**Kick-off: folding frame for an 8-inch long-range FPV quadcopter**

Colleges, university labs and flying clubs ask our catalogue team for a long-range quadcopter frame that travels in a rucksack. They fit their own motors, electronics and battery. We expect to sell 500 a year, each with spare parts on offer.

**Flying**
- Takes 8-inch (203 mm) propellers, with at least 30 mm between neighbouring discs.
- Each motor pulls up to 20 N. With its propeller it weighs about 80 g and measures up to 35 mm across.
- The battery weighs 6.5 N and is strapped on.
- A secured arm holds 1.5 N m about its fold.
- Bare frame: 230 g at most.

**Carrying**
- The bare frame folds to within 450 x 100 x 50 mm, with the motors left on their arms.
- One pocket tool does the folding and opening.
- An unsecured arm with its motor stays where it is put, however the frame is held.

**What the buyer fits**
- Motors: M3 screws on 16 to 19 mm circles.
- Flight electronics: 30.5 x 30.5 mm, M3.
- Video transmitter: 20, 25.5 or 30.5 mm square, M2.
- Camera: 19 x 19 mm, M2 side screws. The body reaches up to 10 mm behind the screw and 7 mm in front. It must tilt up by at least 15°.
- Video antenna: SMA bulkhead, 1/4-36 thread.
- Receiver: T antenna in 3.5 mm tubes, clear of the folded arms.

**Use**
- Outdoors, on wet grass and grit, with hard landings. Users replace broken parts themselves with hand tools.

**Cost**
- Aim for 90 US dollars a frame, made and packed. Students break frames, so cheap spares matter more to these buyers than the last bit of performance.

Processes and suppliers are open.

The designer's answer:

**What the numbers ask for**

Thrust and packing pull against each other. Long arms keep the propellers apart, but each arm is a lever on a joint that must also fold. With the motor 134 mm from its fold, 20 N gives 20 × 0.134 = 2.7 N m of bending at the joint. The 1.5 N m acts the other way, in the plane of folding. Gravity also tries to swing a loose arm: an 80 g motor and a 19 g arm give about 0.12 N m with the frame on its side.

**Where the arms go when folded**

1. **Four arms on four pivots, front pair forward and rear pair backward.** If the front arms swung backward at this level, they would run into the rear pivots and need a second layer. Swinging outward from the ends keeps all four in one layer. The frame folds to about 395 × 83 × 42 mm.

2. **A 367 mm motor diagonal.** The motors stand 271 mm apart across and 247 mm along. Two 203 mm discs then leave 44 mm at the closer pair. Longer arms would add folded length and bending.

3. **Fold to 55°, not just to parallel at 51.5°.** The motors then lean in to 46 mm between centres. Motors 35 mm across still clear each other and stay within the 83 mm width; at parallel they would take up 97 mm.

**Holding an arm that also has to move**

4. **A sandwich.** Each arm, 6 mm thick, turns between a 3 mm main plate and a 3 mm clamp plate. With a single plate above, only screws would keep the arm's inner end from tipping down. Here a tail runs 33 mm inboard and bears on the clamp plate. If the arm tips about its pivot, the tail presses with 2.7 N m / 22 mm = about 120 N at the lock screw.

5. **A lock screw through the tail.** Friction at the pivot alone would need about 460 N of squeeze to hold 1.5 N m (two faces, 6 mm radius, friction 0.27), and a knock would still shift it. A screw 22 mm from the pivot sees only 1.5 / 0.022 = 68 N sideways. It is an M3 × 14 turned from below with a 2 mm key into a nut fixed in the main plate. The user takes it out to fold, and can screw it back into its nut for carrying. Its head is enamelled orange, because a missing black one would hardly show among the 14 other black heads under the frame.

6. **A separate brake for the loose arm.** A disc spring under each pivot screw presses the sandwich together with about 125 N. Two faces at 6 mm radius and a friction of 0.27 give 0.4 N m, three times the weight moment. The screw seats on the end of a 12 mm pivot barrel, so its tightness doesn't set the friction.

7. **A stop that lines up the hole.** A block between each pair of tails meets them 24 mm and more from the pivot, beyond the lock hole, so an error at the stop is smaller at the hole. The hole is 3.4 mm for a 3 mm screw. Another face of the block stops the folded arm.

8. **Tails skimmed by 0.05 mm on each face.** Without the skim, the screws through the blocks would pinch the tails. Blocks and arms are also ground to one thickness, 6 mm within 0.02 mm, so that a spare arm fits any frame. Unground sheet, 0.05 mm up or down, could make an arm 0.1 mm thicker than its block and use up the skim. Ground, the arm is at most 0.04 mm thicker, and even the shallowest skims, 0.03 mm on each face, leave it 0.02 mm free. The lock screw, at 1 N m, draws the plates across the 0.1 mm gap.

**The sheet: price against stiffness**

9. **Phenolic laminate for every flat part.** The alternative is 3K twill carbon-epoxy, about eight times as stiff along the arm but far dearer. The 90-dollar aim and the cheap spares decide for phenolic. Strength allows one steady pull: beside the pivot bore the arm keeps 11.6 mm of width, so 20 N × 134 mm / (11.6 × 6² / 6) = 39 MPa, against roughly 100 MPa for the sheet. That leaves out the notch at the bore and fatigue. Stiffness is the price: over the 123 mm outside the plates, 20 × 123³ / (3 × 7000 × 230) = nearly 8 mm of rise at full thrust, before the joint's own give. The same outlines can be cut from carbon.

10. **One arm shape for all four corners.** Two arms are turned over. Buyers stock one spare, and the shop cuts one outline 2,000 times a year.

**The bay: camera, boards and battery**

11. **A 25 mm bay on eight stock standoffs.** A 19 mm camera tilted by 20° with 10 mm behind its screw needs 9.5 cos 20° + 10 sin 20° = 12.3 mm below the screw. Half the bay is 12.5 mm. Two camera plates stand 19.1 mm apart in slots, without screws of their own.

12. **Flush screws under the flight electronics.** The tails sweep below them, so the 30.5 mm holes are countersunk from underneath. Holes of 7 mm in the clamp plate let the screws in.

13. **The battery on a 2 mm top plate.** In the worst case all 6.5 N sits in the middle of the 81 mm span: 6.5 × 81 / 4 = 132 N mm, over 17.4 mm of net width, gives 11 MPa. At full thrust, 80 N on at least 11.6 N of total weight makes that 6.9 times as much, 78 MPa.

14. **Antennas in soft holders on the tail standoffs.** TPU gives way in a crash and grips without screws. The receiver antenna lies 1.8 mm above the folded rear arms. Motor wires run along the arms into the open sides of the bay, with slack at the pivots.

**Making 500 a year**

- Flat parts: routed from sheet, with no tool to pay for. Inside corners are rounded for the cutter or drilled out. Pivot bores are reamed.
- Arms and stop blocks: routed from sheet that is ground on both faces to 6 mm, within 0.02 mm. No sets have to be sorted.
- Pivot sleeves: turned from stainless 303 bar, with a broached socket.
- Antenna holders: moulded in TPU with draft. Printing would save the tools, but our shop doesn't print TPU.
- Bought: 8 standoffs, 6 broaching nuts, 4 disc springs, 4 spring pins and 26 screws. Steel parts are stainless and the standoffs anodised, for wet grass.
- Warning: printed in white on the top plate, in the 20 × 11 mm between the rear two of its four middle screws, where the pilot sees it as the battery goes on: "Before every flight check all 4 orange screws with the key".
- Spares: main plates are sold with their nuts and sleeves pressed in, clamp plates with their pins and stop blocks. Four spare lock screws come with every frame.

**Putting it together**

1. Press the spring pins into the clamp plate and the stop blocks onto them.
2. Press six nuts and four sleeves into the main plate, then turn it over.
3. Drop on the arms, the clamp plate with its blocks, the disc springs and the pivot screws.
4. Fit the two centre screws, open the arms against the blocks and fit the lock screws.
5. Fit the standoffs, then the antenna fork and the antenna mount.
6. Stand up the camera plates and screw on the top plate.

To change an arm, the user takes out the 14 screws that hold the clamp plate: four pivot, four lock, two centre and four through screws. The top plate stays on.

**Check against the brief**

| Target | Verdict |
|---|---|
| 30 mm between propellers | Met: 44 mm |
| 450 × 100 × 50 mm folded | Met by the bare frame: 395 × 83 × 42 mm. Motors left on stay within the width, and within 50 mm of height if up to 38 mm tall |
| 230 g | Met: about 200 g |
| 20 N per motor | To be tested: 39 MPa in the arm, but the whole joint needs a pull test and a fatigue test |
| 6.5 N battery | Met at rest: 11 MPa of roughly 100. Not shown at full thrust: 78 MPa before notches. Hard pull-ups to be tested, and the plate thickened if it cracks |
| 1.5 N m secured | Met: 68 N on the lock screw, about 4 MPa in the arm's hole, of roughly 100 |
| Loose arm stays put | To be tested: 0.4 N m against 0.12, if friction is as assumed |
| One pocket tool | Met: 2 mm key |
| Buyer's hole patterns and antennas | Met: the receiver antenna clears the folded arms by 1.8 mm, but motor wires on top of them may touch it, so the fork must hold it higher by their thickness |
| Camera tilt of 15° | Met: 20° |
| Wet and grit | To be tested: phenolic takes up water, more so through ground faces, and may swell in the joint |
| Hard landings | To be tested |
| Repair with hand tools | Met, with hex keys and fresh thread lock: any arm fits any frame, and spare main and clamp plates come with their pressed-in parts fitted |
| 90 dollars | Not costed. Phenolic sheet, one arm shape and stock hardware serve it; grinding the sheet for arms and blocks adds to the cost. Quotes for all pieces, moulds and packing are needed before release |

Weak spots:
- **Soft arms.** With 80 g at the tip and 20 N per 7.7 mm, an arm rings near 30 Hz at best, low enough to disturb the flight controller. The frame shouldn't be released for long-range flight until this is tested. If it can't be tuned, the arms must be carbon-epoxy, which brings the bend to about 1 mm. Their price would then have to be worked out against the 90 dollars. The model doesn't have carbon arms.
- **Loose screws.** Four lock screws come out at every fold and can be lost. An arm flown without its screw has only the brake to hold it, and can fold in the air and bring the quadcopter down on someone. The orange heads, the printed warning and the spare screws make this less likely, but nothing stops a pilot who skips the check. This stays open: the joint needs a catch that holds an open arm without its screw, and the model has none yet. The screws' nylon patches also wear at each fold, so their life must be tested.
- **Lock torque.** A lock screw left below 1 N m may not clamp the tail, so a 2 mm key that slips at 1 N m has to come with the frame.
- **Slow arm change.** Ten of the 14 screws are set in thread lock.
- **Moulds.** Two tools for 500 frames a year weigh on the cost.

design.py (build123d, millimetres) builds the pieces and their assembly, and ends with product, the parts list, where each made piece names the folder of its shop programs. Its other words: bodies: what moves as one, the first standing still; joins: how the copies of a body hold; joints: a tree, each at 0 in the pose drawn; after: joints that move first; holds_by: the pair that keeps a setting, or hand, or load; lifted: off the floor for this move; flexible: thin and springy; stops: copies that meet at the end of a range; order: each copy with the way it comes from, and how far; show: about six seconds of the product at work; comes_out: pulls right out; carries: the load of its use; yearly: how many are made in a year; spec: the ratings, loads, sizes and flows of such a product; tolerances: datums, sizes and fits that matter, by piece.

FILE: design.py
"""Folding 8-inch long-range FPV quadcopter frame, as sold: without motors and electronics. The nose points to +y."""

import math

from build123d import *


# ---- Layout
WHEELBASE = 367
PIVOT = (31, 40.5)
OPEN_ANGLE = 51.5  # from the centre line
FOLD_LIMIT = 55  # the arms fold a little past parallel before they meet their stops
ARM_T, PLATE_T, TOP_T, CAMERA_PLATE_T = 6, 3, 2, 2.5
SHEET_TOLERANCE, STOP_TOLERANCE, BARREL_TOLERANCE, HOLE_POSITION = 0.05, 0.05, 0.03, 0.04
BAY_H = 25
NOSE_POST, MID_POST, TAIL_POST = (10.8, 93.5), (13, 40.5), (9.5, -93.5)
LOCK = (12.2, 28.7)  # lock screws: from below, through the tails of the open arms, into the nuts in the bay
TIE_Y = 22.4  # two screws on the centre line
ACCESSORY, ACCESSORY_D = (27.8, 27.5), 2.4

# ---- Threads, holes and standard faces
M3, M3_PITCH, M3_CORE, M3_CLEAR, M3_FREE = 3, 0.5, 2.5, 3.2, 3.4
M4, M4_PITCH, M4_CORE = 4, 0.7, 3.3
M2_CLEAR = 2.1
DRILL_POINT = 118
LEAD_IN = 0.4  # at the mouths of bores, seats and tab slots
STACK_PITCH = 30.5  # flight stack 30.5 x 30.5, M3
STACK_SINK_D, STACK_ACCESS_D = 6.8, 7  # ISO 10642 M3 heads lie flush under the main plate, where the arms' tails sweep
VTX_Y, VTX_PITCHES = -68.7, (20, 25.5, 30.5)  # video transmitter 20 x 20, 25.5 x 25.5 and 30.5 x 30.5, M2
MOTOR_CIRCLES, MOTOR_SHAFT_D = (16, 19), 6  # motor base 16 x 16 to 19 x 19, M3
CAMERA_GAP = 19.1  # micro camera, 19 wide, M2
SMA_D = 6.5  # SMA bulkhead, 1/4-36

# ---- Bought fasteners
BUTTON_HEADS = {M3: (5.7, 1.65, 2), M4: (7.6, 2.2, 2.5)}  # ISO 7380: across, high, key
WAFER_HEAD = (5.5, 0.8, 2)
LOCK_SCREW_L, THROUGH_SCREW_L, POST_SCREW_L, PIVOT_SCREW_L = 14, 18, 8, 6  # screws that the user takes out have a nylon patch, the others thread lock
NUT_AF, NUT_H = 5.5, 1.5
NUT_SHANK_L, NUT_HOLE_D = 2.4, 4.2  # the hole is square-edged, so that the whole hexagon bears; the chamfer of its pilot leads the nut in
NUT_KNURL_D, NUT_KNURL_L, NUT_TEETH, NUT_PILOT_D = 4.7, 1.8, 18, 4.1  # the teeth broach 0.25 into the laminate: 2 N m to turn, 290 N to push out
PIN_D, PIN_L, PIN_WALL = 3, 8, 0.5  # coiled spring pin ISO 8750
# Disc spring DIN 2093 C 12.5. As fitted it presses with 125 N, and with 100 to 140 N over the scatter of the sandwich. Two faces at a radius
# of 6 then brake the arm with 0.4 N m: 3 N at the motor, and three times what the arm and its motor weigh
SPRING_D, SPRING_BORE, SPRING_T, SPRING_FREE, SPRING_FITTED = 12.5, 6.2, 0.35, 0.8, 0.55
SPRING_SEAT_D = 12.8  # centres the spring by its rim
LOCK_TRAVEL = 12  # takes the screw off its thread and its tip out of the arm

# ---- Pivot sleeve
PIVOT_D, PIVOT_PLAY, CLAMP_BORE_D = 6, 0.04, 6.05
HEAD_D, HEAD_H, HEAD_TOP_D, HEAD_BEVEL = 11.5, 2.2, 8.5, 1.2
SEAT_D, SEAT_TIGHT, SEAT_L, SEAT_LEAD = 6.5, 0.05, 2.4, 0.5  # pressed into the main plate
BARREL_L = 2 * PLATE_T + ARM_T  # the screw is tightened on its end with 1 N m, so that the spring alone squeezes the arm
BARREL_THREAD_L, BARREL_DRILL_L, BARREL_MOUTH, BARREL_EDGE = 7.2, 8.4, 0.3, 0.15
RUN_OUT_D, RUN_OUT_L = 4.2, 1.5  # lets the head seat: an ISO 7380 screw's thread may end two pitches short of it
SOCKET_AF, SOCKET_L, SOCKET_DRILL_D, SOCKET_DRILL_L, SOCKET_MOUTH_D = 4.05, 2.2, 4.1, 2.7, 4.8  # for a 4 mm key: 4.02 to 4.095 by ISO 4762
EDGE, MOUTH = 0.3, 0.2  # chamfers outside, and at the mouths of threads

# ---- Bought standoff; the collars measure over their knurl
COLLAR_D, COLLAR_L, WAIST_D, POST_CHAMFER = 6, 4.2, 5, 0.5
COLLAR_TEETH, COLLAR_KNURL = 24, 0.15
POST_THREAD_L = 8

# ---- Arm: u runs from the pivot to the motor, w toward the side that meets the stop block
ROOT_W, ROOT_FLAT_L, TAIL_W = 9, 6.5, 8
# The tail is skimmed on both faces, and swings clear of the plates. The lock screw is tightened with 1 N m: it draws the plates across
# the widest gap and clamps the tail
SKIM_U, SKIM = -10, 0.05
SKIM_TOLERANCE, GROUND_TOLERANCE = 0.02, 0.02  # each skim is measured from its own face; all arms and stop blocks are ground to one thickness
ROOT = [(10, 6.6, 2), (ROOT_FLAT_L, ROOT_W, 1), (0, ROOT_W, 4), (-4, TAIL_W, 4), (-31, TAIL_W, 2.5), (-33.4, 2.8, 2), (-28.2, -1.3, 1.5),
        (-17, -1.3, 3), (-5, -8.6, 1.5), (3.8, -8.6, 1.5), (10, -6.6, 2)]  # u, w, radius
PAD = [(-14.7, 5.1, 14), (-9.3, 10.5, 0.6), (-5, 10.5, 0.8), (-3.6, 9.1, 1.5), (3.6, 9.1, 1.5), (5, 10.5, 0.8), (7.8, 10.5, 2)]  # from the motor
GUARD_POINT, GUARD_R = 27.6, 3.5
GUARD_HOLE_U, GUARD_HOLE = 13.6, (7.8, 5.2)

# ---- Plates: the right half of each outline and window as x, y, radius
LOBE = [(20, 14.7, 2), (39.3, 35.8, 2), (41.4, 44, 1.5), (35.8, 51.6, 1.5), (29, 50.7, 2)]
MAIN_NOSE = [(18.8, 45.7, 1.5), (14.4, 53.5, 2), (14.4, 96.5, 1.5), (10.3, 98.2, 1.5), (5, 93.8, 1.5)]
MAIN_TAIL = [(5, -94.8, 1.5), (7.5, -98, 1.5), (11.3, -97.5, 1.5), (13.2, -93.5, 1.5), (13.2, -89.3, 1.5), (17.6, -85.2, 1.5), (17.6, -80, 1.5),
             (14, -76.3, 1.5), (14, -59.8, 1.5), (17.8, -54.5, 1.5), (17.8, -45.2, 1.5)]
NOSE_WINDOWS = [[(3, 51, 1.5), (5.8, 48.7, 1.5), (8.8, 51, 1.5), (8.8, 57.5, 1.5), (3, 63, 1.5)],
                [(3, 69.5, 1.5), (7.8, 73, 1.5), (7.8, 76, 1.5), (3, 78.5, 1.5)]]
VTX_WINDOW = [(3.2, 11.5, 1.5), (5.5, 10.5, 1.5), (9.3, 14.2, 1.5), (8, 20, 1.5), (3.2, 20, 1.5)]  # from the transmitter's centre, both ways
VTX_SIDE_WINDOW = [(10.6, -4.8, 1.5), (10.6, 4.8, 1.5), (4, 0, 1.5)]
CENTRE_HEX_AF, CENTRE_HEX_R = 11.5, 1.5
CLAMP_END = [(18.5, 45.5, 2), (10, 45.5, 2), (5, 40.5, 2)]
TOP_EDGE = [(4.3, -90.7, 1.5), (5.3, -97.7, 1.2), (7.6, -98.6, 1.5), (12.3, -96.7, 1.2), (16.5, -77.5, 2), (14.4, -73.5, 2), (14.4, -51.3, 2),
            (17.5, -47.7, 2), (17.5, -32.8, 2), (15, -30.2, 2), (15, 31.3, 2), (17.5, 33.9, 2), (17.5, 47.2, 2), (14.4, 50.8, 2),
            (14.4, 96.3, 1.5), (9, 97.5, 1.5), (5, 88, 1.5)]
TOP_NOTCH = (0, -88.4, 1.5)
WINDOW_IN, WINDOW_OUT, WINDOW_R = 3.2, 9.5, 1.5
TOP_WINDOWS = [[(WINDOW_IN, 70.8), (8.5, 66.2), (8.5, 76.3), (WINDOW_IN, 81.2)],
               [(WINDOW_IN, 41.8), (WINDOW_OUT, 46.3), (WINDOW_OUT, 53), (WINDOW_IN, 59.5)],
               [(WINDOW_IN, 19.5), (WINDOW_OUT, 14.3), (WINDOW_OUT, 32.7), (WINDOW_IN, 28)],
               [(WINDOW_IN, -3.4), (WINDOW_OUT, -8.7), (WINDOW_OUT, 3.4), (WINDOW_IN, 8.7)],
               [(WINDOW_IN, -34.7), (WINDOW_OUT, -29.3), (WINDOW_OUT, -20.5), (WINDOW_IN, -14.8)],
               [(WINDOW_IN, -60), (WINDOW_OUT, -65.8), (WINDOW_OUT, -46.6), (WINDOW_IN, -52.3)],
               [(WINDOW_IN, -86.2), (7.3, -86.2), (9, -75.5), (WINDOW_IN, -69.5)]]

# ---- Stop block: ground to the same thickness as the arms, so that any arm fits any frame
STOP_PAD_U, FLANK_RELIEF = -24, 0.5  # the tail meets it only beyond the lock hole, so that an error at the stop is smaller at the hole
BLOCK_PIN = (6.5, 36.3)
BLOCK_R = 2.2  # inside corners
BLOCK_END = (3.5, 6.7)  # along the flat of the folded root
BLOCK_BACK = [(20.4, 46.5, 0.8), (18.8, 45.3, BLOCK_R), (10, 45.3, 2), (5, 40.3, BLOCK_R)]
TONGUE, TONGUE_ROOT_X = (3.2, 19.8, 2.4), 1.4  # fills the sandwich round the centre screw

# ---- Camera plate, from the middle of its tabs
TAB_Y, TAB_L, TAB_R, TAB_PLAY, RELIEF_D = 87.2, 5.4, 0.5, 0.2, 1.4
CAMERA_BACK, CAMERA_FOOT, CAMERA_STEP = -12.3, -14.8, (5.5, 9)
CAMERA_AXIS, CAMERA_HOLE_R = (-4.7, BAY_H / 2), 2.6  # on the rear hole a micro camera tilts up by 20 to 28 degrees, by the depth of its body

# ---- Antenna holders of TPU 95A, from the tail standoffs
DRAFT, ROOM_DRAFT = 1, 3  # moulded, as the shop can't print TPU
RING_D, GRIP_TIGHT = 8.5, 0.3  # the rings stretch over the collars: about 70 N pushes a holder on
GRIP_D = COLLAR_D - GRIP_TIGHT
LIP_D, LIP_LAND = 4.9, 0.25  # the mount's lips seat on the standoffs' chamfers, where the top plate keeps them
MOUNT_H, MOUNT_WALL, MOUNT_SLOPE, MOUNT_REACH = 7.6, 2, 45, -11
MOUNT_RIDGE_Y, MOUNT_RIDGE_W, MOUNT_BEVEL = -4.2, 1.6, 0.6
MOUNT_WIDE, MOUNT_NARROW, MOUNT_ROOM, SMA_DOWN = 22, 17, 11, 4.6
FORK_T = 3.2
PRONG = [(13.6, -0.4), (10.9, -29), (6.7, -29), (8.3, -11), (5, -3), (5, 0)]
BRIDGE_Y, BRIDGE_L, CHANNEL_W, CHANNEL_H = 0.3, 3.6, 10, 1.2
# y, and z from the main plate. The prongs rise, so that the rear arms fold in under the receiver's T antenna
FORK_TOP = [(RING_D, FORK_T), (-4.5, FORK_T), (-26, 6.4), (-28.2, 1.4)]
FORK_UNDER = [(-27, -3.4), (-22.2, -4.2), (-19.8, -0.8), (-19.5, 2.2), (-4.5, 0), (RING_D, 0)]
EYE_CENTRE, EYE_D = (-24.1, 0.6), 3.6

# ---- Worked out
SIN, COS = math.sin(math.radians(OPEN_ANGLE)), math.cos(math.radians(OPEN_ANGLE))
PIVOT_ALONG = PIVOT[0] * SIN + PIVOT[1] * COS
ARM_L = math.sqrt((WHEELBASE / 2) ** 2 - math.hypot(*PIVOT) ** 2 + PIVOT_ALONG ** 2) - PIVOT_ALONG
CLAMP_Z = BUTTON_HEADS[M4][1]
ARM_Z = CLAMP_Z + PLATE_T
MAIN_Z = ARM_Z + ARM_T
BAY_Z = MAIN_Z + PLATE_T
TOP_Z = BAY_Z + BAY_H
CAMERA_X = (CAMERA_GAP + CAMERA_PLATE_T) / 2
CORNERS = {"front right": (1, 1), "front left": (-1, 1), "rear left": (-1, -1), "rear right": (1, -1)}
ON_FLOOR = (Align.CENTER, Align.CENTER, Align.MIN)
MOUNT_FACE = Plane((0, MOUNT_RIDGE_Y, MOUNT_H), x_dir=(1, 0, 0), z_dir=Vector(0, 0, 1).rotate(Axis.X, MOUNT_SLOPE))
SLOT_W, SLOT_L = CAMERA_PLATE_T + TAB_PLAY, TAB_L + TAB_PLAY


def pair(x, y):
    return [(x, y), (-x, y)]


def four(x, y):
    return [(sx * x, sy * y) for sx, sy in CORNERS.values()]


def on_body(u, w, fold=0):
    """Where a point of the front right arm lies on the body."""
    sin, cos = math.sin(math.radians(OPEN_ANGLE - fold)), math.cos(math.radians(OPEN_ANGLE - fold))
    return PIVOT[0] + u * sin - w * cos, PIVOT[1] + u * cos + w * sin


def on_arm(x, y):
    """Where a point of the body lies on the open front right arm."""
    x, y = x - PIVOT[0], y - PIVOT[1]
    return x * SIN + y * COS, y * SIN - x * COS


def tail_side(x):
    """The point at x on the side of the open arm's tail."""
    return on_body((x - PIVOT[0] + TAIL_W * COS) / SIN, TAIL_W)


def left_of(corners):
    return [(-x, y, r) for x, y, r in reversed(corners)]


def behind(corners):
    return [(x, -y, r) for x, y, r in reversed(corners)]


def cone(d):
    return d / 2 / math.tan(math.radians(DRILL_POINT / 2))


NOSE_POSTS, MID_POSTS, TAIL_POSTS = pair(*NOSE_POST), four(*MID_POST), pair(*TAIL_POST)
POSTS = NOSE_POSTS + MID_POSTS + TAIL_POSTS
TIES = [(0, TIE_Y), (0, -TIE_Y)]
NUTS = four(*LOCK) + TIES
STACK = four(STACK_PITCH / 2, STACK_PITCH / 2)
TABS = pair(CAMERA_X, TAB_Y)


def rounded(corners):
    """A face through corners, each with its radius."""
    with BuildSketch() as face:
        Polygon(*[c[:2] for c in corners], align=None)
        for x, y, radius in corners:
            if radius:
                fillet(face.vertices().sort_by_distance((x, y, 0))[0], radius)
    return face.sketch


def tab_slots():
    """Both slots for the camera plates' tabs, with drilled corners."""
    with BuildSketch() as slots:
        with Locations(*TABS):
            Rectangle(SLOT_W, SLOT_L)
            with GridLocations(SLOT_W - RELIEF_D / 4, SLOT_L - RELIEF_D / 2, 2, 2):
                Circle(RELIEF_D / 2)
    return slots.sketch


def tab_mouths():
    """The outer edges of the slots' lead-ins."""
    with BuildSketch() as mouths:
        with Locations(*TABS):
            SlotOverall(SLOT_L + 2 * LEAD_IN, SLOT_W + 2 * LEAD_IN, rotation=90)
    return mouths.sketch


def mouth(d):
    return d + 2 * LEAD_IN


def from_below(x, y, z):
    return Location((x, y, z), (180, 0, 0))


def knurl(d, depth, teeth):
    """The section of a straight knurl, d over its teeth."""
    with BuildSketch() as section:
        Polygon(*[Vector(d / 2 - depth * (k % 2), 0).rotate(Axis.Z, 180 * k / teeth) for k in range(2 * teeth)], align=None)
    return section.sketch


def centre_window():
    with BuildSketch() as window:
        RegularPolygon(CENTRE_HEX_AF / 2, 6, major_radius=False, rotation=30)
        fillet(window.vertices(), CENTRE_HEX_R)
    return window.sketch


def make_arm():
    side = [(ARM_L + u, w, r) for u, w, r in PAD]
    with BuildPart() as arm:
        extrude(rounded(ROOT + [(u, -w, r) for u, w, r in side] + [(ARM_L + GUARD_POINT, 0, GUARD_R)] + side[::-1]), ARM_T)
        with BuildSketch():
            with Locations(on_arm(*LOCK)):
                Circle(M3_FREE / 2)
            with Locations((ARM_L, 0)):
                Circle(MOTOR_SHAFT_D / 2)
                with PolarLocations(sum(MOTOR_CIRCLES) / 4, 4, start_angle=45):
                    SlotCenterToCenter((MOTOR_CIRCLES[1] - MOTOR_CIRCLES[0]) / 2, M3_CLEAR)
            with Locations((ARM_L + GUARD_HOLE_U, 0)):
                Ellipse(GUARD_HOLE[0] / 2, GUARD_HOLE[1] / 2)
        extrude(amount=ARM_T, mode=Mode.SUBTRACT)
        with Locations((0, 0, ARM_T), from_below(0, 0, 0)):
            CounterSinkHole(PIVOT_D / 2, mouth(PIVOT_D) / 2, counter_sink_angle=90)
        with Locations((SKIM_U, 0, 0), (SKIM_U, 0, ARM_T)):
            Box(ARM_L, 4 * ROOT_W, 2 * SKIM, align=(Align.MAX, Align.CENTER, Align.CENTER), mode=Mode.SUBTRACT)
    return arm.part


def make_main_plate():
    """Built as it is cut, with its underside up."""
    right = MAIN_TAIL + behind(LOBE) + LOBE + MAIN_NOSE
    rear = [[(x, VTX_Y + y, r) for x, y, r in window] for window in (VTX_WINDOW, behind(VTX_WINDOW), VTX_SIDE_WINDOW)]
    with BuildPart() as plate:
        extrude(rounded(right + left_of(right)), PLATE_T)
        for window in NOSE_WINDOWS + rear:
            extrude(rounded(window), PLATE_T, mode=Mode.SUBTRACT)
            extrude(rounded(left_of(window)), PLATE_T, mode=Mode.SUBTRACT)
        extrude(centre_window(), PLATE_T, mode=Mode.SUBTRACT)
        extrude(tab_slots(), PLATE_T, mode=Mode.SUBTRACT)
        extrude(tab_mouths(), 2 * LEAD_IN, taper=45, mode=Mode.SUBTRACT)
        with Locations(*[from_below(x, y, 0) for x, y in four(*PIVOT)]):
            CounterSinkHole(SEAT_D / 2, mouth(SEAT_D) / 2, counter_sink_angle=90)
        with Locations(*NUTS):
            Hole(NUT_HOLE_D / 2)
        with Locations(*POSTS):
            Hole(M3_CLEAR / 2)
        with Locations((0, 0, PLATE_T)), Locations(*STACK):
            CounterSinkHole(M3_CLEAR / 2, STACK_SINK_D / 2, counter_sink_angle=90)
        with Locations(*four(*ACCESSORY)):
            Hole(ACCESSORY_D / 2)
        for pitch in VTX_PITCHES:
            with Locations((0, VTX_Y)), GridLocations(pitch, pitch, 2, 2):
                Hole(M2_CLEAR / 2)
    return plate.part


def make_clamp_plate():
    right = behind(LOBE + CLAMP_END) + LOBE + CLAMP_END
    with BuildPart() as plate:
        extrude(rounded(right + left_of(right)), PLATE_T)
        extrude(centre_window(), PLATE_T, mode=Mode.SUBTRACT)
        for d, centres in ((CLAMP_BORE_D, four(*PIVOT)), (PIN_D, four(*BLOCK_PIN))):
            with Locations((0, 0, PLATE_T)), Locations(*centres):
                CounterSinkHole(d / 2, mouth(d) / 2, counter_sink_angle=90)
        with Locations(*four(*PIVOT)):
            Cylinder(SPRING_SEAT_D / 2, SPRING_FITTED, align=ON_FLOOR, mode=Mode.SUBTRACT)
        with Locations(*NUTS, *MID_POSTS):
            Hole(M3_FREE / 2)
        with Locations(*STACK):
            Hole(STACK_ACCESS_D / 2)
        with Locations(*four(*ACCESSORY)):
            Hole(ACCESSORY_D / 2)
    return plate.part


def block_corners():
    # The tails of the open arms rest on the block's pads, and the flats of the folded roots on its ends
    heel, toe = (Vector(*on_body(u, ROOT_W, FOLD_LIMIT)) for u in BLOCK_END)
    pad_end, flank_end = Vector(*on_body(STOP_PAD_U, TAIL_W)), Vector(*on_body(0, TAIL_W + FLANK_RELIEF))
    corner = Axis(heel, toe - heel).intersect(Axis(pad_end, flank_end - pad_end))
    right = [TONGUE, (*tail_side(TONGUE_ROOT_X), BLOCK_R), (pad_end.X, pad_end.Y, 0), (corner.X, corner.Y, 0.5), (toe.X, toe.Y, 0.5)] + BLOCK_BACK
    return right + left_of(right)


def make_stop_block():
    """Built as it is cut, with its underside up."""
    with BuildPart() as block:
        extrude(rounded(block_corners()), ARM_T)
        with Locations(*pair(*MID_POST)):
            Hole(M3_FREE / 2)
        with Locations((0, TIE_Y)):
            Hole(M3_CLEAR / 2)
        with Locations((0, 0, ARM_T)), Locations(*pair(*BLOCK_PIN)):
            CounterSinkHole(PIN_D / 2, mouth(PIN_D) / 2, counter_sink_angle=90)
    return block.part


def make_top_plate():
    """Built as it is cut, with its underside up."""
    with BuildPart() as plate:
        extrude(rounded([TOP_NOTCH] + TOP_EDGE + left_of(TOP_EDGE)), TOP_T)
        for corners in TOP_WINDOWS:
            window = [(x, y, WINDOW_R) for x, y in corners]
            extrude(rounded(window), TOP_T, mode=Mode.SUBTRACT)
            extrude(rounded(left_of(window)), TOP_T, mode=Mode.SUBTRACT)
        extrude(tab_slots(), TOP_T, mode=Mode.SUBTRACT)
        extrude(Pos(Z=TOP_T) * tab_mouths(), -2 * LEAD_IN, taper=45, mode=Mode.SUBTRACT)
        with Locations(*POSTS):
            Hole(M3_CLEAR / 2)
    return plate.part


def make_camera_plate():
    """The same either way up."""
    tab = TAB_L / 2
    lower = [(CAMERA_BACK, CAMERA_STEP[1], 2), (CAMERA_FOOT, CAMERA_STEP[0], 2), (CAMERA_FOOT, 0, 0.5), (-tab, 0, 0), (-tab, -TOP_T, TAB_R), (tab, -TOP_T, TAB_R)]
    with BuildPart() as plate:
        extrude(rounded(lower + [(y, BAY_H - z, r) for y, z, r in reversed(lower)]), CAMERA_PLATE_T)
        with Locations((-tab, 0), (-tab, BAY_H)):  # reliefs that let the shoulders seat
            Hole(RELIEF_D / 2)
        with Locations(CAMERA_AXIS), PolarLocations(CAMERA_HOLE_R, 4):
            Hole(M2_CLEAR / 2)
    return plate.part


def make_standoff():
    collar, waist, step = COLLAR_D / 2 + COLLAR_KNURL, WAIST_D / 2, (COLLAR_D - WAIST_D) / 2
    half = [(0, POST_THREAD_L), (M3 / 2, POST_THREAD_L), (M3 / 2, MOUTH), (M3 / 2 + MOUTH, 0), (COLLAR_D / 2 - POST_CHAMFER, 0),
            (collar, POST_CHAMFER + COLLAR_KNURL), (collar, COLLAR_L - COLLAR_KNURL), (waist, COLLAR_L + step)]
    with BuildPart() as standoff:
        with BuildSketch(Plane.XZ):
            Polygon(*half, *[(r, BAY_H - z) for r, z in reversed(half)], align=None)
        revolve(axis=Axis.Z)
        extrude(knurl(COLLAR_D, COLLAR_KNURL, COLLAR_TEETH), BAY_H, mode=Mode.INTERSECT)
        Hole(M3_CORE / 2)
    return standoff.part


def make_pivot_sleeve():
    barrel, seat, pilot, end = (PIVOT_D - PIVOT_PLAY) / 2, (SEAT_D + SEAT_TIGHT) / 2, SOCKET_DRILL_D / 2, -BARREL_L
    with BuildPart() as sleeve:
        with BuildSketch(Plane.XZ):
            Polygon((0, end + BARREL_DRILL_L + cone(M4_CORE)), (M4_CORE / 2, end + BARREL_DRILL_L), (M4_CORE / 2, end + BARREL_THREAD_L),
                    (M4 / 2, end + BARREL_THREAD_L), (M4 / 2, end + RUN_OUT_L + cone(RUN_OUT_D - M4)), (RUN_OUT_D / 2, end + RUN_OUT_L),
                    (RUN_OUT_D / 2, end + BARREL_MOUTH - (RUN_OUT_D - M4) / 2), (M4 / 2 + BARREL_MOUTH, end), (barrel - BARREL_EDGE, end),
                    (barrel, end + EDGE), (barrel, -SEAT_L - SEAT_LEAD), (seat, -SEAT_L), (seat, 0), (HEAD_D / 2, 0), (HEAD_D / 2, HEAD_H - HEAD_BEVEL),
                    (HEAD_TOP_D / 2, HEAD_H), (SOCKET_MOUTH_D / 2, HEAD_H), (pilot, HEAD_H - SOCKET_MOUTH_D / 2 + pilot),
                    (pilot, HEAD_H - SOCKET_DRILL_L), (0, HEAD_H - SOCKET_DRILL_L - cone(SOCKET_DRILL_D)), align=None)
        revolve(axis=Axis.Z)
        with BuildSketch(Plane.XY.offset(HEAD_H)):
            RegularPolygon(SOCKET_AF / 2, 6, major_radius=False)
        extrude(amount=-SOCKET_L, mode=Mode.SUBTRACT)
    return sleeve.part


def mount_room():
    """The room for the SMA bulkhead and its cable: under the slanted wall, and open to the bay."""
    ridge, slope = MOUNT_RIDGE_Y + MOUNT_RIDGE_W, math.radians(MOUNT_SLOPE)
    under = MOUNT_H + MOUNT_RIDGE_W * math.tan(slope) - MOUNT_WALL / math.cos(slope)
    foot, lean = ridge - under / math.tan(slope), (MOUNT_H - under) * math.tan(math.radians(ROOM_DRAFT))
    with BuildPart() as room:
        with BuildSketch(), Locations((0, MOUNT_REACH / 2)):
            Rectangle(MOUNT_ROOM, RING_D - MOUNT_REACH)
        extrude(amount=MOUNT_H, taper=ROOM_DRAFT)
        with BuildSketch(Plane.YZ):
            Polygon((foot, 0), (RING_D, 0), (RING_D, MOUNT_H), (ridge + lean, MOUNT_H), (ridge, under), align=None)
        extrude(amount=MOUNT_ROOM, both=True, mode=Mode.INTERSECT)
    return room.part


def grip_bores(height, lip=False):
    """Both bores of a holder, each with a lead-in below."""
    bore, neck = GRIP_D / 2, LIP_D / 2
    top = [(bore, height - LIP_LAND - bore + neck), (neck, height - LIP_LAND), (neck, height)] if lip else [(bore, height)]
    with BuildPart() as bores:
        with BuildSketch(Plane.XZ), Locations((TAIL_POST[0], 0)):
            Polygon((0, 0), (bore + LEAD_IN, 0), (bore, LEAD_IN), *top, (0, height), align=None)
        revolve(axis=Axis((TAIL_POST[0], 0, 0), (0, 0, 1)))
        mirror(about=Plane.YZ)
    return bores.part


def make_antenna_mount():
    with BuildPart() as mount:
        with BuildSketch():
            Polygon((-MOUNT_WIDE / 2, 0), (-MOUNT_NARROW / 2, MOUNT_REACH), (MOUNT_NARROW / 2, MOUNT_REACH), (MOUNT_WIDE / 2, 0), align=None)
        extrude(amount=MOUNT_H, taper=DRAFT)
        split(bisect_by=MOUNT_FACE, keep=Keep.BOTTOM)
        slope = mount.faces().filter_by(MOUNT_FACE)[0]
        chamfer(slope.edges().filter_by(Axis.X, reverse=True), MOUNT_BEVEL)
        with Locations(*pair(TAIL_POST[0], 0)):
            Cone(RING_D / 2, RING_D / 2 - MOUNT_H * math.tan(math.radians(DRAFT)), MOUNT_H, align=ON_FLOOR)
        add(mount_room(), mode=Mode.SUBTRACT)
        with BuildSketch(MOUNT_FACE), Locations((0, -SMA_DOWN)):
            Circle(SMA_D / 2)
        extrude(amount=-MOUNT_WALL, mode=Mode.SUBTRACT)
        add(grip_bores(MOUNT_H, lip=True), mode=Mode.SUBTRACT)
    return mount.part


def make_antenna_fork():
    heights = [z for _, z in FORK_TOP + FORK_UNDER]
    top, deep = max(heights), max(heights) - min(heights)
    with BuildPart() as fork:
        with BuildSketch(Plane.XY.offset(top)):
            Polygon(*PRONG[::-1], align=None)
        extrude(amount=-deep, taper=DRAFT)
        with BuildSketch(Plane.XY.offset(top)), Locations((TAIL_POST[0], 0)):
            Circle(RING_D / 2)
        extrude(amount=-deep, taper=DRAFT)
        mirror(about=Plane.YZ)
        with BuildSketch(Plane.XY.offset(top)), Locations((0, BRIDGE_Y)):
            Rectangle(2 * TAIL_POST[0], BRIDGE_L)
        extrude(amount=-deep, taper=DRAFT)
        with BuildSketch(Plane.YZ):
            Polygon(*FORK_TOP, *FORK_UNDER, align=None)
            with Locations(EYE_CENTRE):
                Circle(EYE_D / 2, mode=Mode.SUBTRACT)
        extrude(amount=TAIL_POST[0] + RING_D, both=True, mode=Mode.INTERSECT)
        Box(CHANNEL_W, 2 * RING_D, CHANNEL_H, align=ON_FLOOR, mode=Mode.SUBTRACT)
        add(grip_bores(FORK_T), mode=Mode.SUBTRACT)
    return fork.part


def make_button_screw(d, length):
    across, high, key = BUTTON_HEADS[d]
    rim, tip = 0.15 * high, 0.12 * d
    with BuildPart() as screw:
        with BuildSketch(Plane.XZ):
            with BuildLine():
                Polyline((0.7 * key, high), (0, high), (0, -length), (d / 2 - tip, -length), (d / 2, tip - length), (d / 2, 0), (across / 2, 0), (across / 2, rim))
                RadiusArc((across / 2, rim), (0.7 * key, high), -0.55 * across)
            make_face()
        revolve(axis=Axis.Z)
        with BuildSketch(Plane.XY.offset(high)):
            RegularPolygon(key / 2, 6, major_radius=False)
        extrude(amount=-0.6 * high, mode=Mode.SUBTRACT)
    return screw.part


def make_top_screw():
    across, high, key = WAFER_HEAD
    with BuildPart() as screw:
        Cylinder(across / 2, high, align=ON_FLOOR)
        fillet(screw.edges().sort_by(Axis.Z)[-1], EDGE)
        with BuildSketch():
            Circle(M3 / 2)
        extrude(amount=-POST_SCREW_L)
        chamfer(screw.edges().sort_by(Axis.Z)[0], EDGE)
        with BuildSketch(Plane.XY.offset(high)):
            RegularPolygon(key / 2, 6, major_radius=False)
        extrude(amount=-0.75 * key, mode=Mode.SUBTRACT)
    return screw.part


def make_press_nut():
    with BuildPart() as nut:
        with BuildSketch():
            RegularPolygon(NUT_AF / 2, 6, major_radius=False)
        extrude(amount=NUT_H)
        Cone(NUT_AF / 2 + NUT_H * math.sqrt(3), NUT_AF / 2, NUT_H, align=ON_FLOOR, mode=Mode.INTERSECT)
        with BuildSketch():
            Circle(NUT_PILOT_D / 2)
        extrude(amount=-NUT_SHANK_L)
        chamfer(nut.edges().sort_by(Axis.Z)[0], EDGE)
        extrude(knurl(NUT_KNURL_D, (NUT_KNURL_D - NUT_HOLE_D) / 2, NUT_TEETH), -NUT_KNURL_L)
        Hole(M3 / 2)
    return nut.part


def make_spring_pin():
    with BuildPart() as pin:
        Cylinder(PIN_D / 2, PIN_L, align=ON_FLOOR)
        chamfer(pin.edges().filter_by(GeomType.CIRCLE), MOUTH)
        Hole(PIN_D / 2 - PIN_WALL)
    return pin.part


def make_disc_spring():
    """Drawn free, from the face that the screw bears on; its rim stands into its seat by what it is squeezed."""
    with BuildPart() as spring:
        with BuildSketch(Plane.XZ):
            Polygon((SPRING_BORE / 2, 0), (SPRING_D / 2, SPRING_FREE - SPRING_T), (SPRING_D / 2, SPRING_FREE), (SPRING_BORE / 2, SPRING_T), align=None)
        revolve(axis=Axis.Z)
    return spring.part


def arm_place(sx, sy):
    """All four arms are one piece; the front left and rear right ones are turned over."""
    return Location(Plane((sx * PIVOT[0], sy * PIVOT[1], ARM_Z if sx == sy else MAIN_Z), x_dir=(sx * SIN, sy * COS, 0), z_dir=(0, 0, sx * sy)))


if __name__ == "__main__":
    arm, block, camera_plate, standoff, sleeve = make_arm(), make_stop_block(), make_camera_plate(), make_standoff(), make_pivot_sleeve()
    nut, pin, spring, top_screw, pivot_screw = make_press_nut(), make_spring_pin(), make_disc_spring(), make_top_screw(), make_button_screw(M4, PIVOT_SCREW_L)
    lock_screw, through_screw, post_screw = (make_button_screw(M3, length) for length in (LOCK_SCREW_L, THROUGH_SCREW_L, POST_SCREW_L))
    assembly = Compound(children=[
        Location((0, 0, BAY_Z), (0, 180, 0)) * make_main_plate(),  # Main plate-1
        Location((0, 0, CLAMP_Z)) * make_clamp_plate(),  # Clamp plate-1
        Location((0, 0, TOP_Z + TOP_T), (0, 180, 0)) * make_top_plate(),  # Top plate-1
        *[arm_place(sx, sy) * arm for sx, sy in CORNERS.values()],  # Arm
        *[Location((0, 0, MAIN_Z), (0, 180, turn)) * block for turn in (0, 180)],  # Stop block
        *[Location((x, y, CLAMP_Z)) * pin for x, y in four(*BLOCK_PIN)],  # Spring pin
        *[Location(Plane.YZ.shift_origin((0, TAB_Y, BAY_Z)).offset(x - CAMERA_PLATE_T / 2)) * camera_plate for x in (CAMERA_X, -CAMERA_X)],  # Camera plate
        *[Location((x, y, BAY_Z)) * standoff for x, y in POSTS],  # Standoff
        *[Location((x, y, BAY_Z)) * sleeve for x, y in four(*PIVOT)],  # Pivot sleeve
        Location((0, TAIL_POST[1], TOP_Z - MOUNT_H)) * make_antenna_mount(),  # Antenna mount-1
        Location((0, TAIL_POST[1], BAY_Z)) * make_antenna_fork(),  # Antenna fork-1
        *[Location((x, y, BAY_Z)) * nut for x, y in NUTS],  # Press nut
        *[Location((x, y, TOP_Z + TOP_T)) * top_screw for x, y in POSTS],  # Top screw, nylon patch
        *[Location((x, y, CLAMP_Z)) * spring for x, y in four(*PIVOT)],  # Disc spring
        *[from_below(x, y, CLAMP_Z) * pivot_screw for x, y in four(*PIVOT)],  # Pivot screw, thread lock
        *[from_below(x, y, CLAMP_Z) * lock_screw for x, y in four(*LOCK)],  # Lock screw, nylon patch
        *[from_below(x, y, CLAMP_Z) * lock_screw for x, y in TIES],  # Centre screw, thread lock
        *[from_below(x, y, CLAMP_Z) * through_screw for x, y in MID_POSTS],  # Through screw, thread lock
        *[from_below(x, y, MAIN_Z) * post_screw for x, y in NOSE_POSTS + TAIL_POSTS],  # End screw, thread lock
    ])


def copies(piece, *numbers):
    return [f"{piece}-{n}" for n in numbers]


def block_at(sy):
    return "Stop block-1" if sy > 0 else "Stop block-2"


def placed(centres, z, **size):
    return [{"at": [x, y, z], "position": HOLE_POSITION, **size} for x, y in centres]


def thread(male, d, pitch, start, end):
    return {"male": male, "d": d, "pitch": pitch, "from": [0, 0, start], "to": [0, 0, end]}


TRUE_SHEET = "3K twill carbon-epoxy"
LAMINATE = {"material": "phenolic laminate", "finish": "#3a3a3d plastic"}
SOFT = {"material": "TPU", "finish": "#262628 plastic"}
BLACK_A2 = {"material": "stainless steel 304", "finish": "blackened steel"}  # A2 with black oxide, as the frame flies in the wet
ORANGE_A2 = {**BLACK_A2, "finish": "#e8641b plastic"}  # enamelled heads, so that a missing lock screw shows
BATTERY_N, THRUST_N, HOLD_NM = 6.5, 20, 1.5  # a six-cell pack, one motor at full throttle, a secured arm about its pivot
UP, DOWN = [0, 0, 1], [0, 0, -1]
UNSCREWED = 360 * LOCK_TRAVEL / M3_PITCH
JOINTS = [(n, name, sx, sy) for n, (name, (sx, sy)) in enumerate(CORNERS.items(), 1)]

product = {
    "name": "Folding 8-inch long-range FPV quadcopter frame",
    "yearly": 500,
    "pieces": {
        "Main plate": {"folder": "main_plate", **LAMINATE},
        "Clamp plate": {"folder": "clamp_plate", **LAMINATE},
        "Top plate": {"folder": "top_plate", **LAMINATE},  # printed on top: "Before every flight check all 4 orange screws with the key"
        "Arm": {"folder": "arm", **LAMINATE},
        "Stop block": {"folder": "stop_block", **LAMINATE},
        "Camera plate": {"folder": "camera_plate", **LAMINATE},
        "Pivot sleeve": {"folder": "pivot_sleeve", "material": "stainless steel 303", "finish": "stainless steel",
                         "threads": [thread(False, M4, M4_PITCH, RUN_OUT_L - BARREL_L, BARREL_THREAD_L - BARREL_L)]},
        "Antenna mount": {"folder": "antenna_mount", **SOFT},
        "Antenna fork": {"folder": "antenna_fork", **SOFT},
        "Standoff": {"bought": f"stepped standoff M3x{BAY_H}, female both ends, knurled collars {COLLAR_D} mm", "material": "aluminium 7075-T6", "finish": "black anodised",
                     "grams": 1.2, "threads": [thread(False, M3, M3_PITCH, 0, POST_THREAD_L), thread(False, M3, M3_PITCH, BAY_H, BAY_H - POST_THREAD_L)]},
        "Press nut": {"bought": f"hexagon broaching nut M3 for laminate, knurled shank {NUT_KNURL_D} for a {NUT_HOLE_D} hole", "material": "stainless steel 303",
                      "finish": "stainless steel", "grams": 0.4, "threads": [thread(False, M3, M3_PITCH, NUT_H, -NUT_SHANK_L)]},
        "Top screw, nylon patch": {"bought": f"wafer-head socket screw M3x{POST_SCREW_L}", "material": "stainless steel 304", "finish": "stainless steel",
                                   "grams": 0.55, "threads": [thread(True, M3, M3_PITCH, 0, -POST_SCREW_L)]},
        "Spring pin": {"bought": f"coiled spring pin ISO 8750 {PIN_D}x{PIN_L}", "material": "stainless spring steel 301", "finish": "stainless steel", "grams": 0.25},
        "Disc spring": {"bought": f"disc spring DIN 2093 C {SPRING_D}x{SPRING_BORE}x{SPRING_T}, free height {SPRING_FREE}", "material": "stainless spring steel 301",
                        "finish": "stainless steel", "grams": 0.25, "flexible": True},
        "Pivot screw, thread lock": {"bought": f"ISO7380 M4x{PIVOT_SCREW_L}", **BLACK_A2},
        "Lock screw, nylon patch": {"bought": f"ISO7380 M3x{LOCK_SCREW_L}", **ORANGE_A2},
        "Centre screw, thread lock": {"bought": f"ISO7380 M3x{LOCK_SCREW_L}", **BLACK_A2},
        "Through screw, thread lock": {"bought": f"ISO7380 M3x{THROUGH_SCREW_L}", **BLACK_A2},
        "End screw, thread lock": {"bought": f"ISO7380 M3x{POST_SCREW_L}", **BLACK_A2},
    },
    "bodies": {
        "frame": ["Main plate-1"],
        **{f"{name} arm": [f"Arm-{n}"] for n, name, _, _ in JOINTS},
        **{f"{name} lock screw": [f"Lock screw, nylon patch-{n}"] for n, name, _, _ in JOINTS},
    },
    "joins": [
        *[[part, "Main plate-1", "press"] for part in copies("Press nut", *range(1, 7)) + copies("Pivot sleeve", 1, 2, 3, 4)],
        *[[f"Spring pin-{n}", piece, "press"] for n, _, _, sy in JOINTS for piece in ("Clamp plate-1", block_at(sy))],
        *[[holder, post, "press"] for holder in ("Antenna mount-1", "Antenna fork-1") for post in copies("Standoff", 7, 8)],
    ],
    "joints": [
        *[{"name": f"{name} lock", "type": "screw", "on": "frame", "moves": f"{name} lock screw", "at": [sx * LOCK[0], sy * LOCK[1], CLAMP_Z], "axis": DOWN,
           "pitch": M3_PITCH, "range": [0, UNSCREWED], "comes_out": True, "lifted": True} for n, name, sx, sy in JOINTS],
        *[{"name": f"{name} fold", "type": "hinge", "on": "frame", "moves": f"{name} arm", "at": [sx * PIVOT[0], sy * PIVOT[1], ARM_Z + ARM_T / 2],
           "axis": [0, 0, sx * sy], "range": [0, FOLD_LIMIT], "after": {f"{name} lock": UNSCREWED}, "holds_by": [f"Arm-{n}", "Clamp plate-1"]}
          for n, name, sx, sy in JOINTS],
    ],
    "stops": [{"joint": f"{name} fold", "at": angle, "between": [f"Arm-{n}", block_at(sy)]}
              for n, name, sx, sy in JOINTS for angle in (0, FOLD_LIMIT)],
    "order": [
        {"group": "clamp", "steps": [
            {"put": ["Clamp plate-1"]},
            {"put": copies("Spring pin", 1, 2, 3, 4), "from": UP, "travel": 10},
            {"put": copies("Stop block", 1, 2), "from": UP, "travel": 15}]},
        {"put": ["Main plate-1"]},
        {"put": copies("Press nut", *range(1, 7)), "from": UP, "travel": 10},
        {"put": copies("Pivot sleeve", 1, 2, 3, 4), "from": UP, "travel": 20},
        # The plate is now turned over: it lies on the sleeves' heads, and each part drops onto the barrels or into its seat
        {"put": copies("Arm", 1, 2, 3, 4), "from": DOWN, "travel": 20},
        {"put": ["@clamp"], "from": DOWN, "travel": 20},
        {"put": copies("Disc spring", 1, 2, 3, 4), "from": DOWN, "travel": 10},
        {"put": copies("Pivot screw, thread lock", 1, 2, 3, 4), "from": DOWN, "travel": 15},
        {"put": copies("Centre screw, thread lock", 1, 2), "from": DOWN, "travel": 25},
        {"put": copies("Lock screw, nylon patch", 1, 2, 3, 4), "from": DOWN, "travel": 25},
        {"put": copies("Standoff", *range(1, 9)), "from": UP, "travel": 20},
        {"put": copies("Through screw, thread lock", 1, 2, 3, 4), "from": DOWN, "travel": 25},
        {"put": copies("End screw, thread lock", 1, 2, 3, 4), "from": DOWN, "travel": 25},
        {"put": ["Antenna fork-1"], "from": UP, "travel": 35},
        {"put": ["Antenna mount-1"], "from": UP, "travel": 20},
        {"put": copies("Camera plate", 1, 2), "from": UP, "travel": 30},
        {"put": ["Top plate-1"], "from": UP, "travel": 20},
        {"put": copies("Top screw, nylon patch", *range(1, 9)), "from": UP, "travel": 15},
    ],
    "show": [
        {"move": {f"{name} lock": UNSCREWED for name in CORNERS}, "seconds": 0.8},
        {"move": {f"{name} fold": OPEN_ANGLE for name in CORNERS}, "seconds": 2.2},
        {"move": {f"{name} fold": 0 for name in CORNERS}, "seconds": 2.2},
        {"move": {f"{name} lock": 0 for name in CORNERS}, "seconds": 0.8},
    ],
    "tolerances": {  # with the tail on its stop, these scatter the lock hole by 0.1 about its nut; the screw has 0.2 of play
        "Arm": {"general": "ISO 2768-mK", "datums": [[ARM_L / 2, 0, 0], [0, 0, ARM_T / 2]],
                "features": [{"at": [0, 0, ARM_T / 2], "size": "H7"}, {"at": [ARM_L / 2, 0, ARM_T], "place": GROUND_TOLERANCE},
                             *[{"at": [STOP_PAD_U, TAIL_W - 2, z], "place": SKIM_TOLERANCE} for z in (SKIM, ARM_T - SKIM)],
                             {"at": [STOP_PAD_U, TAIL_W, ARM_T / 2], "place": STOP_TOLERANCE}, *placed([on_arm(*LOCK)], ARM_T / 2)]},
        "Stop block": {"general": "ISO 2768-mK", "datums": [[0, LOCK[1], ARM_T], *[[x, y, ARM_T / 2] for x, y in pair(*BLOCK_PIN)]],
                       "features": [{"at": [0, LOCK[1], 0], "place": GROUND_TOLERANCE}, *placed(pair(*BLOCK_PIN), ARM_T / 2),
                                    *[{"at": [x, y, ARM_T / 2], "place": STOP_TOLERANCE} for x, y in pair(*on_body(STOP_PAD_U - 1, TAIL_W))]]},
        "Main plate": {"general": "ISO 2768-mK", "datums": [[0, LOCK[1], PLATE_T], *[[x, y, PLATE_T / 2] for x, y in four(*PIVOT)[::2]]],
                       "features": [{"at": [0, LOCK[1], 0], "place": SHEET_TOLERANCE}, *placed(four(*PIVOT) + NUTS, PLATE_T / 2, size="H7")]},
        "Clamp plate": {"general": "ISO 2768-mK", "datums": [[0, LOCK[1], PLATE_T], *[[x, y, PLATE_T / 2] for x, y in four(*PIVOT)[::2]]],
                        "features": [*placed(four(*PIVOT), PLATE_T / 2, size="H7"), *placed(four(*BLOCK_PIN), PLATE_T / 2),
                                     *[{"at": [x + PIVOT_D - 1, y, SPRING_FITTED], "place": SHEET_TOLERANCE} for x, y in four(*PIVOT)]]},
        "Pivot sleeve": {"general": "ISO 2768-mK", "datums": [[(HEAD_D + SEAT_D) / 4, 0, 0]],
                         "features": [{"at": [(PIVOT_D + M4) / 4, 0, -BARREL_L], "place": BARREL_TOLERANCE}]},
    },
    "carries": [{"on": ["Top plate-1"], "newtons": BATTERY_N}],
    "spec": {
        "grams": 200,
        "use": "outdoor",
        "mates": [["Main plate-1", f"holes {STACK_PITCH}"], *[["Arm-1", f"PCD {d}"] for d in MOTOR_CIRCLES]],
        "loads": [{"on": "Arm-1", "newtons": THRUST_N, "way": UP, "at": [*on_body(ARM_L, 0), MAIN_Z]},
                  {"joint": "front right fold", "newton_metres": HOLD_NM}],
    },
}
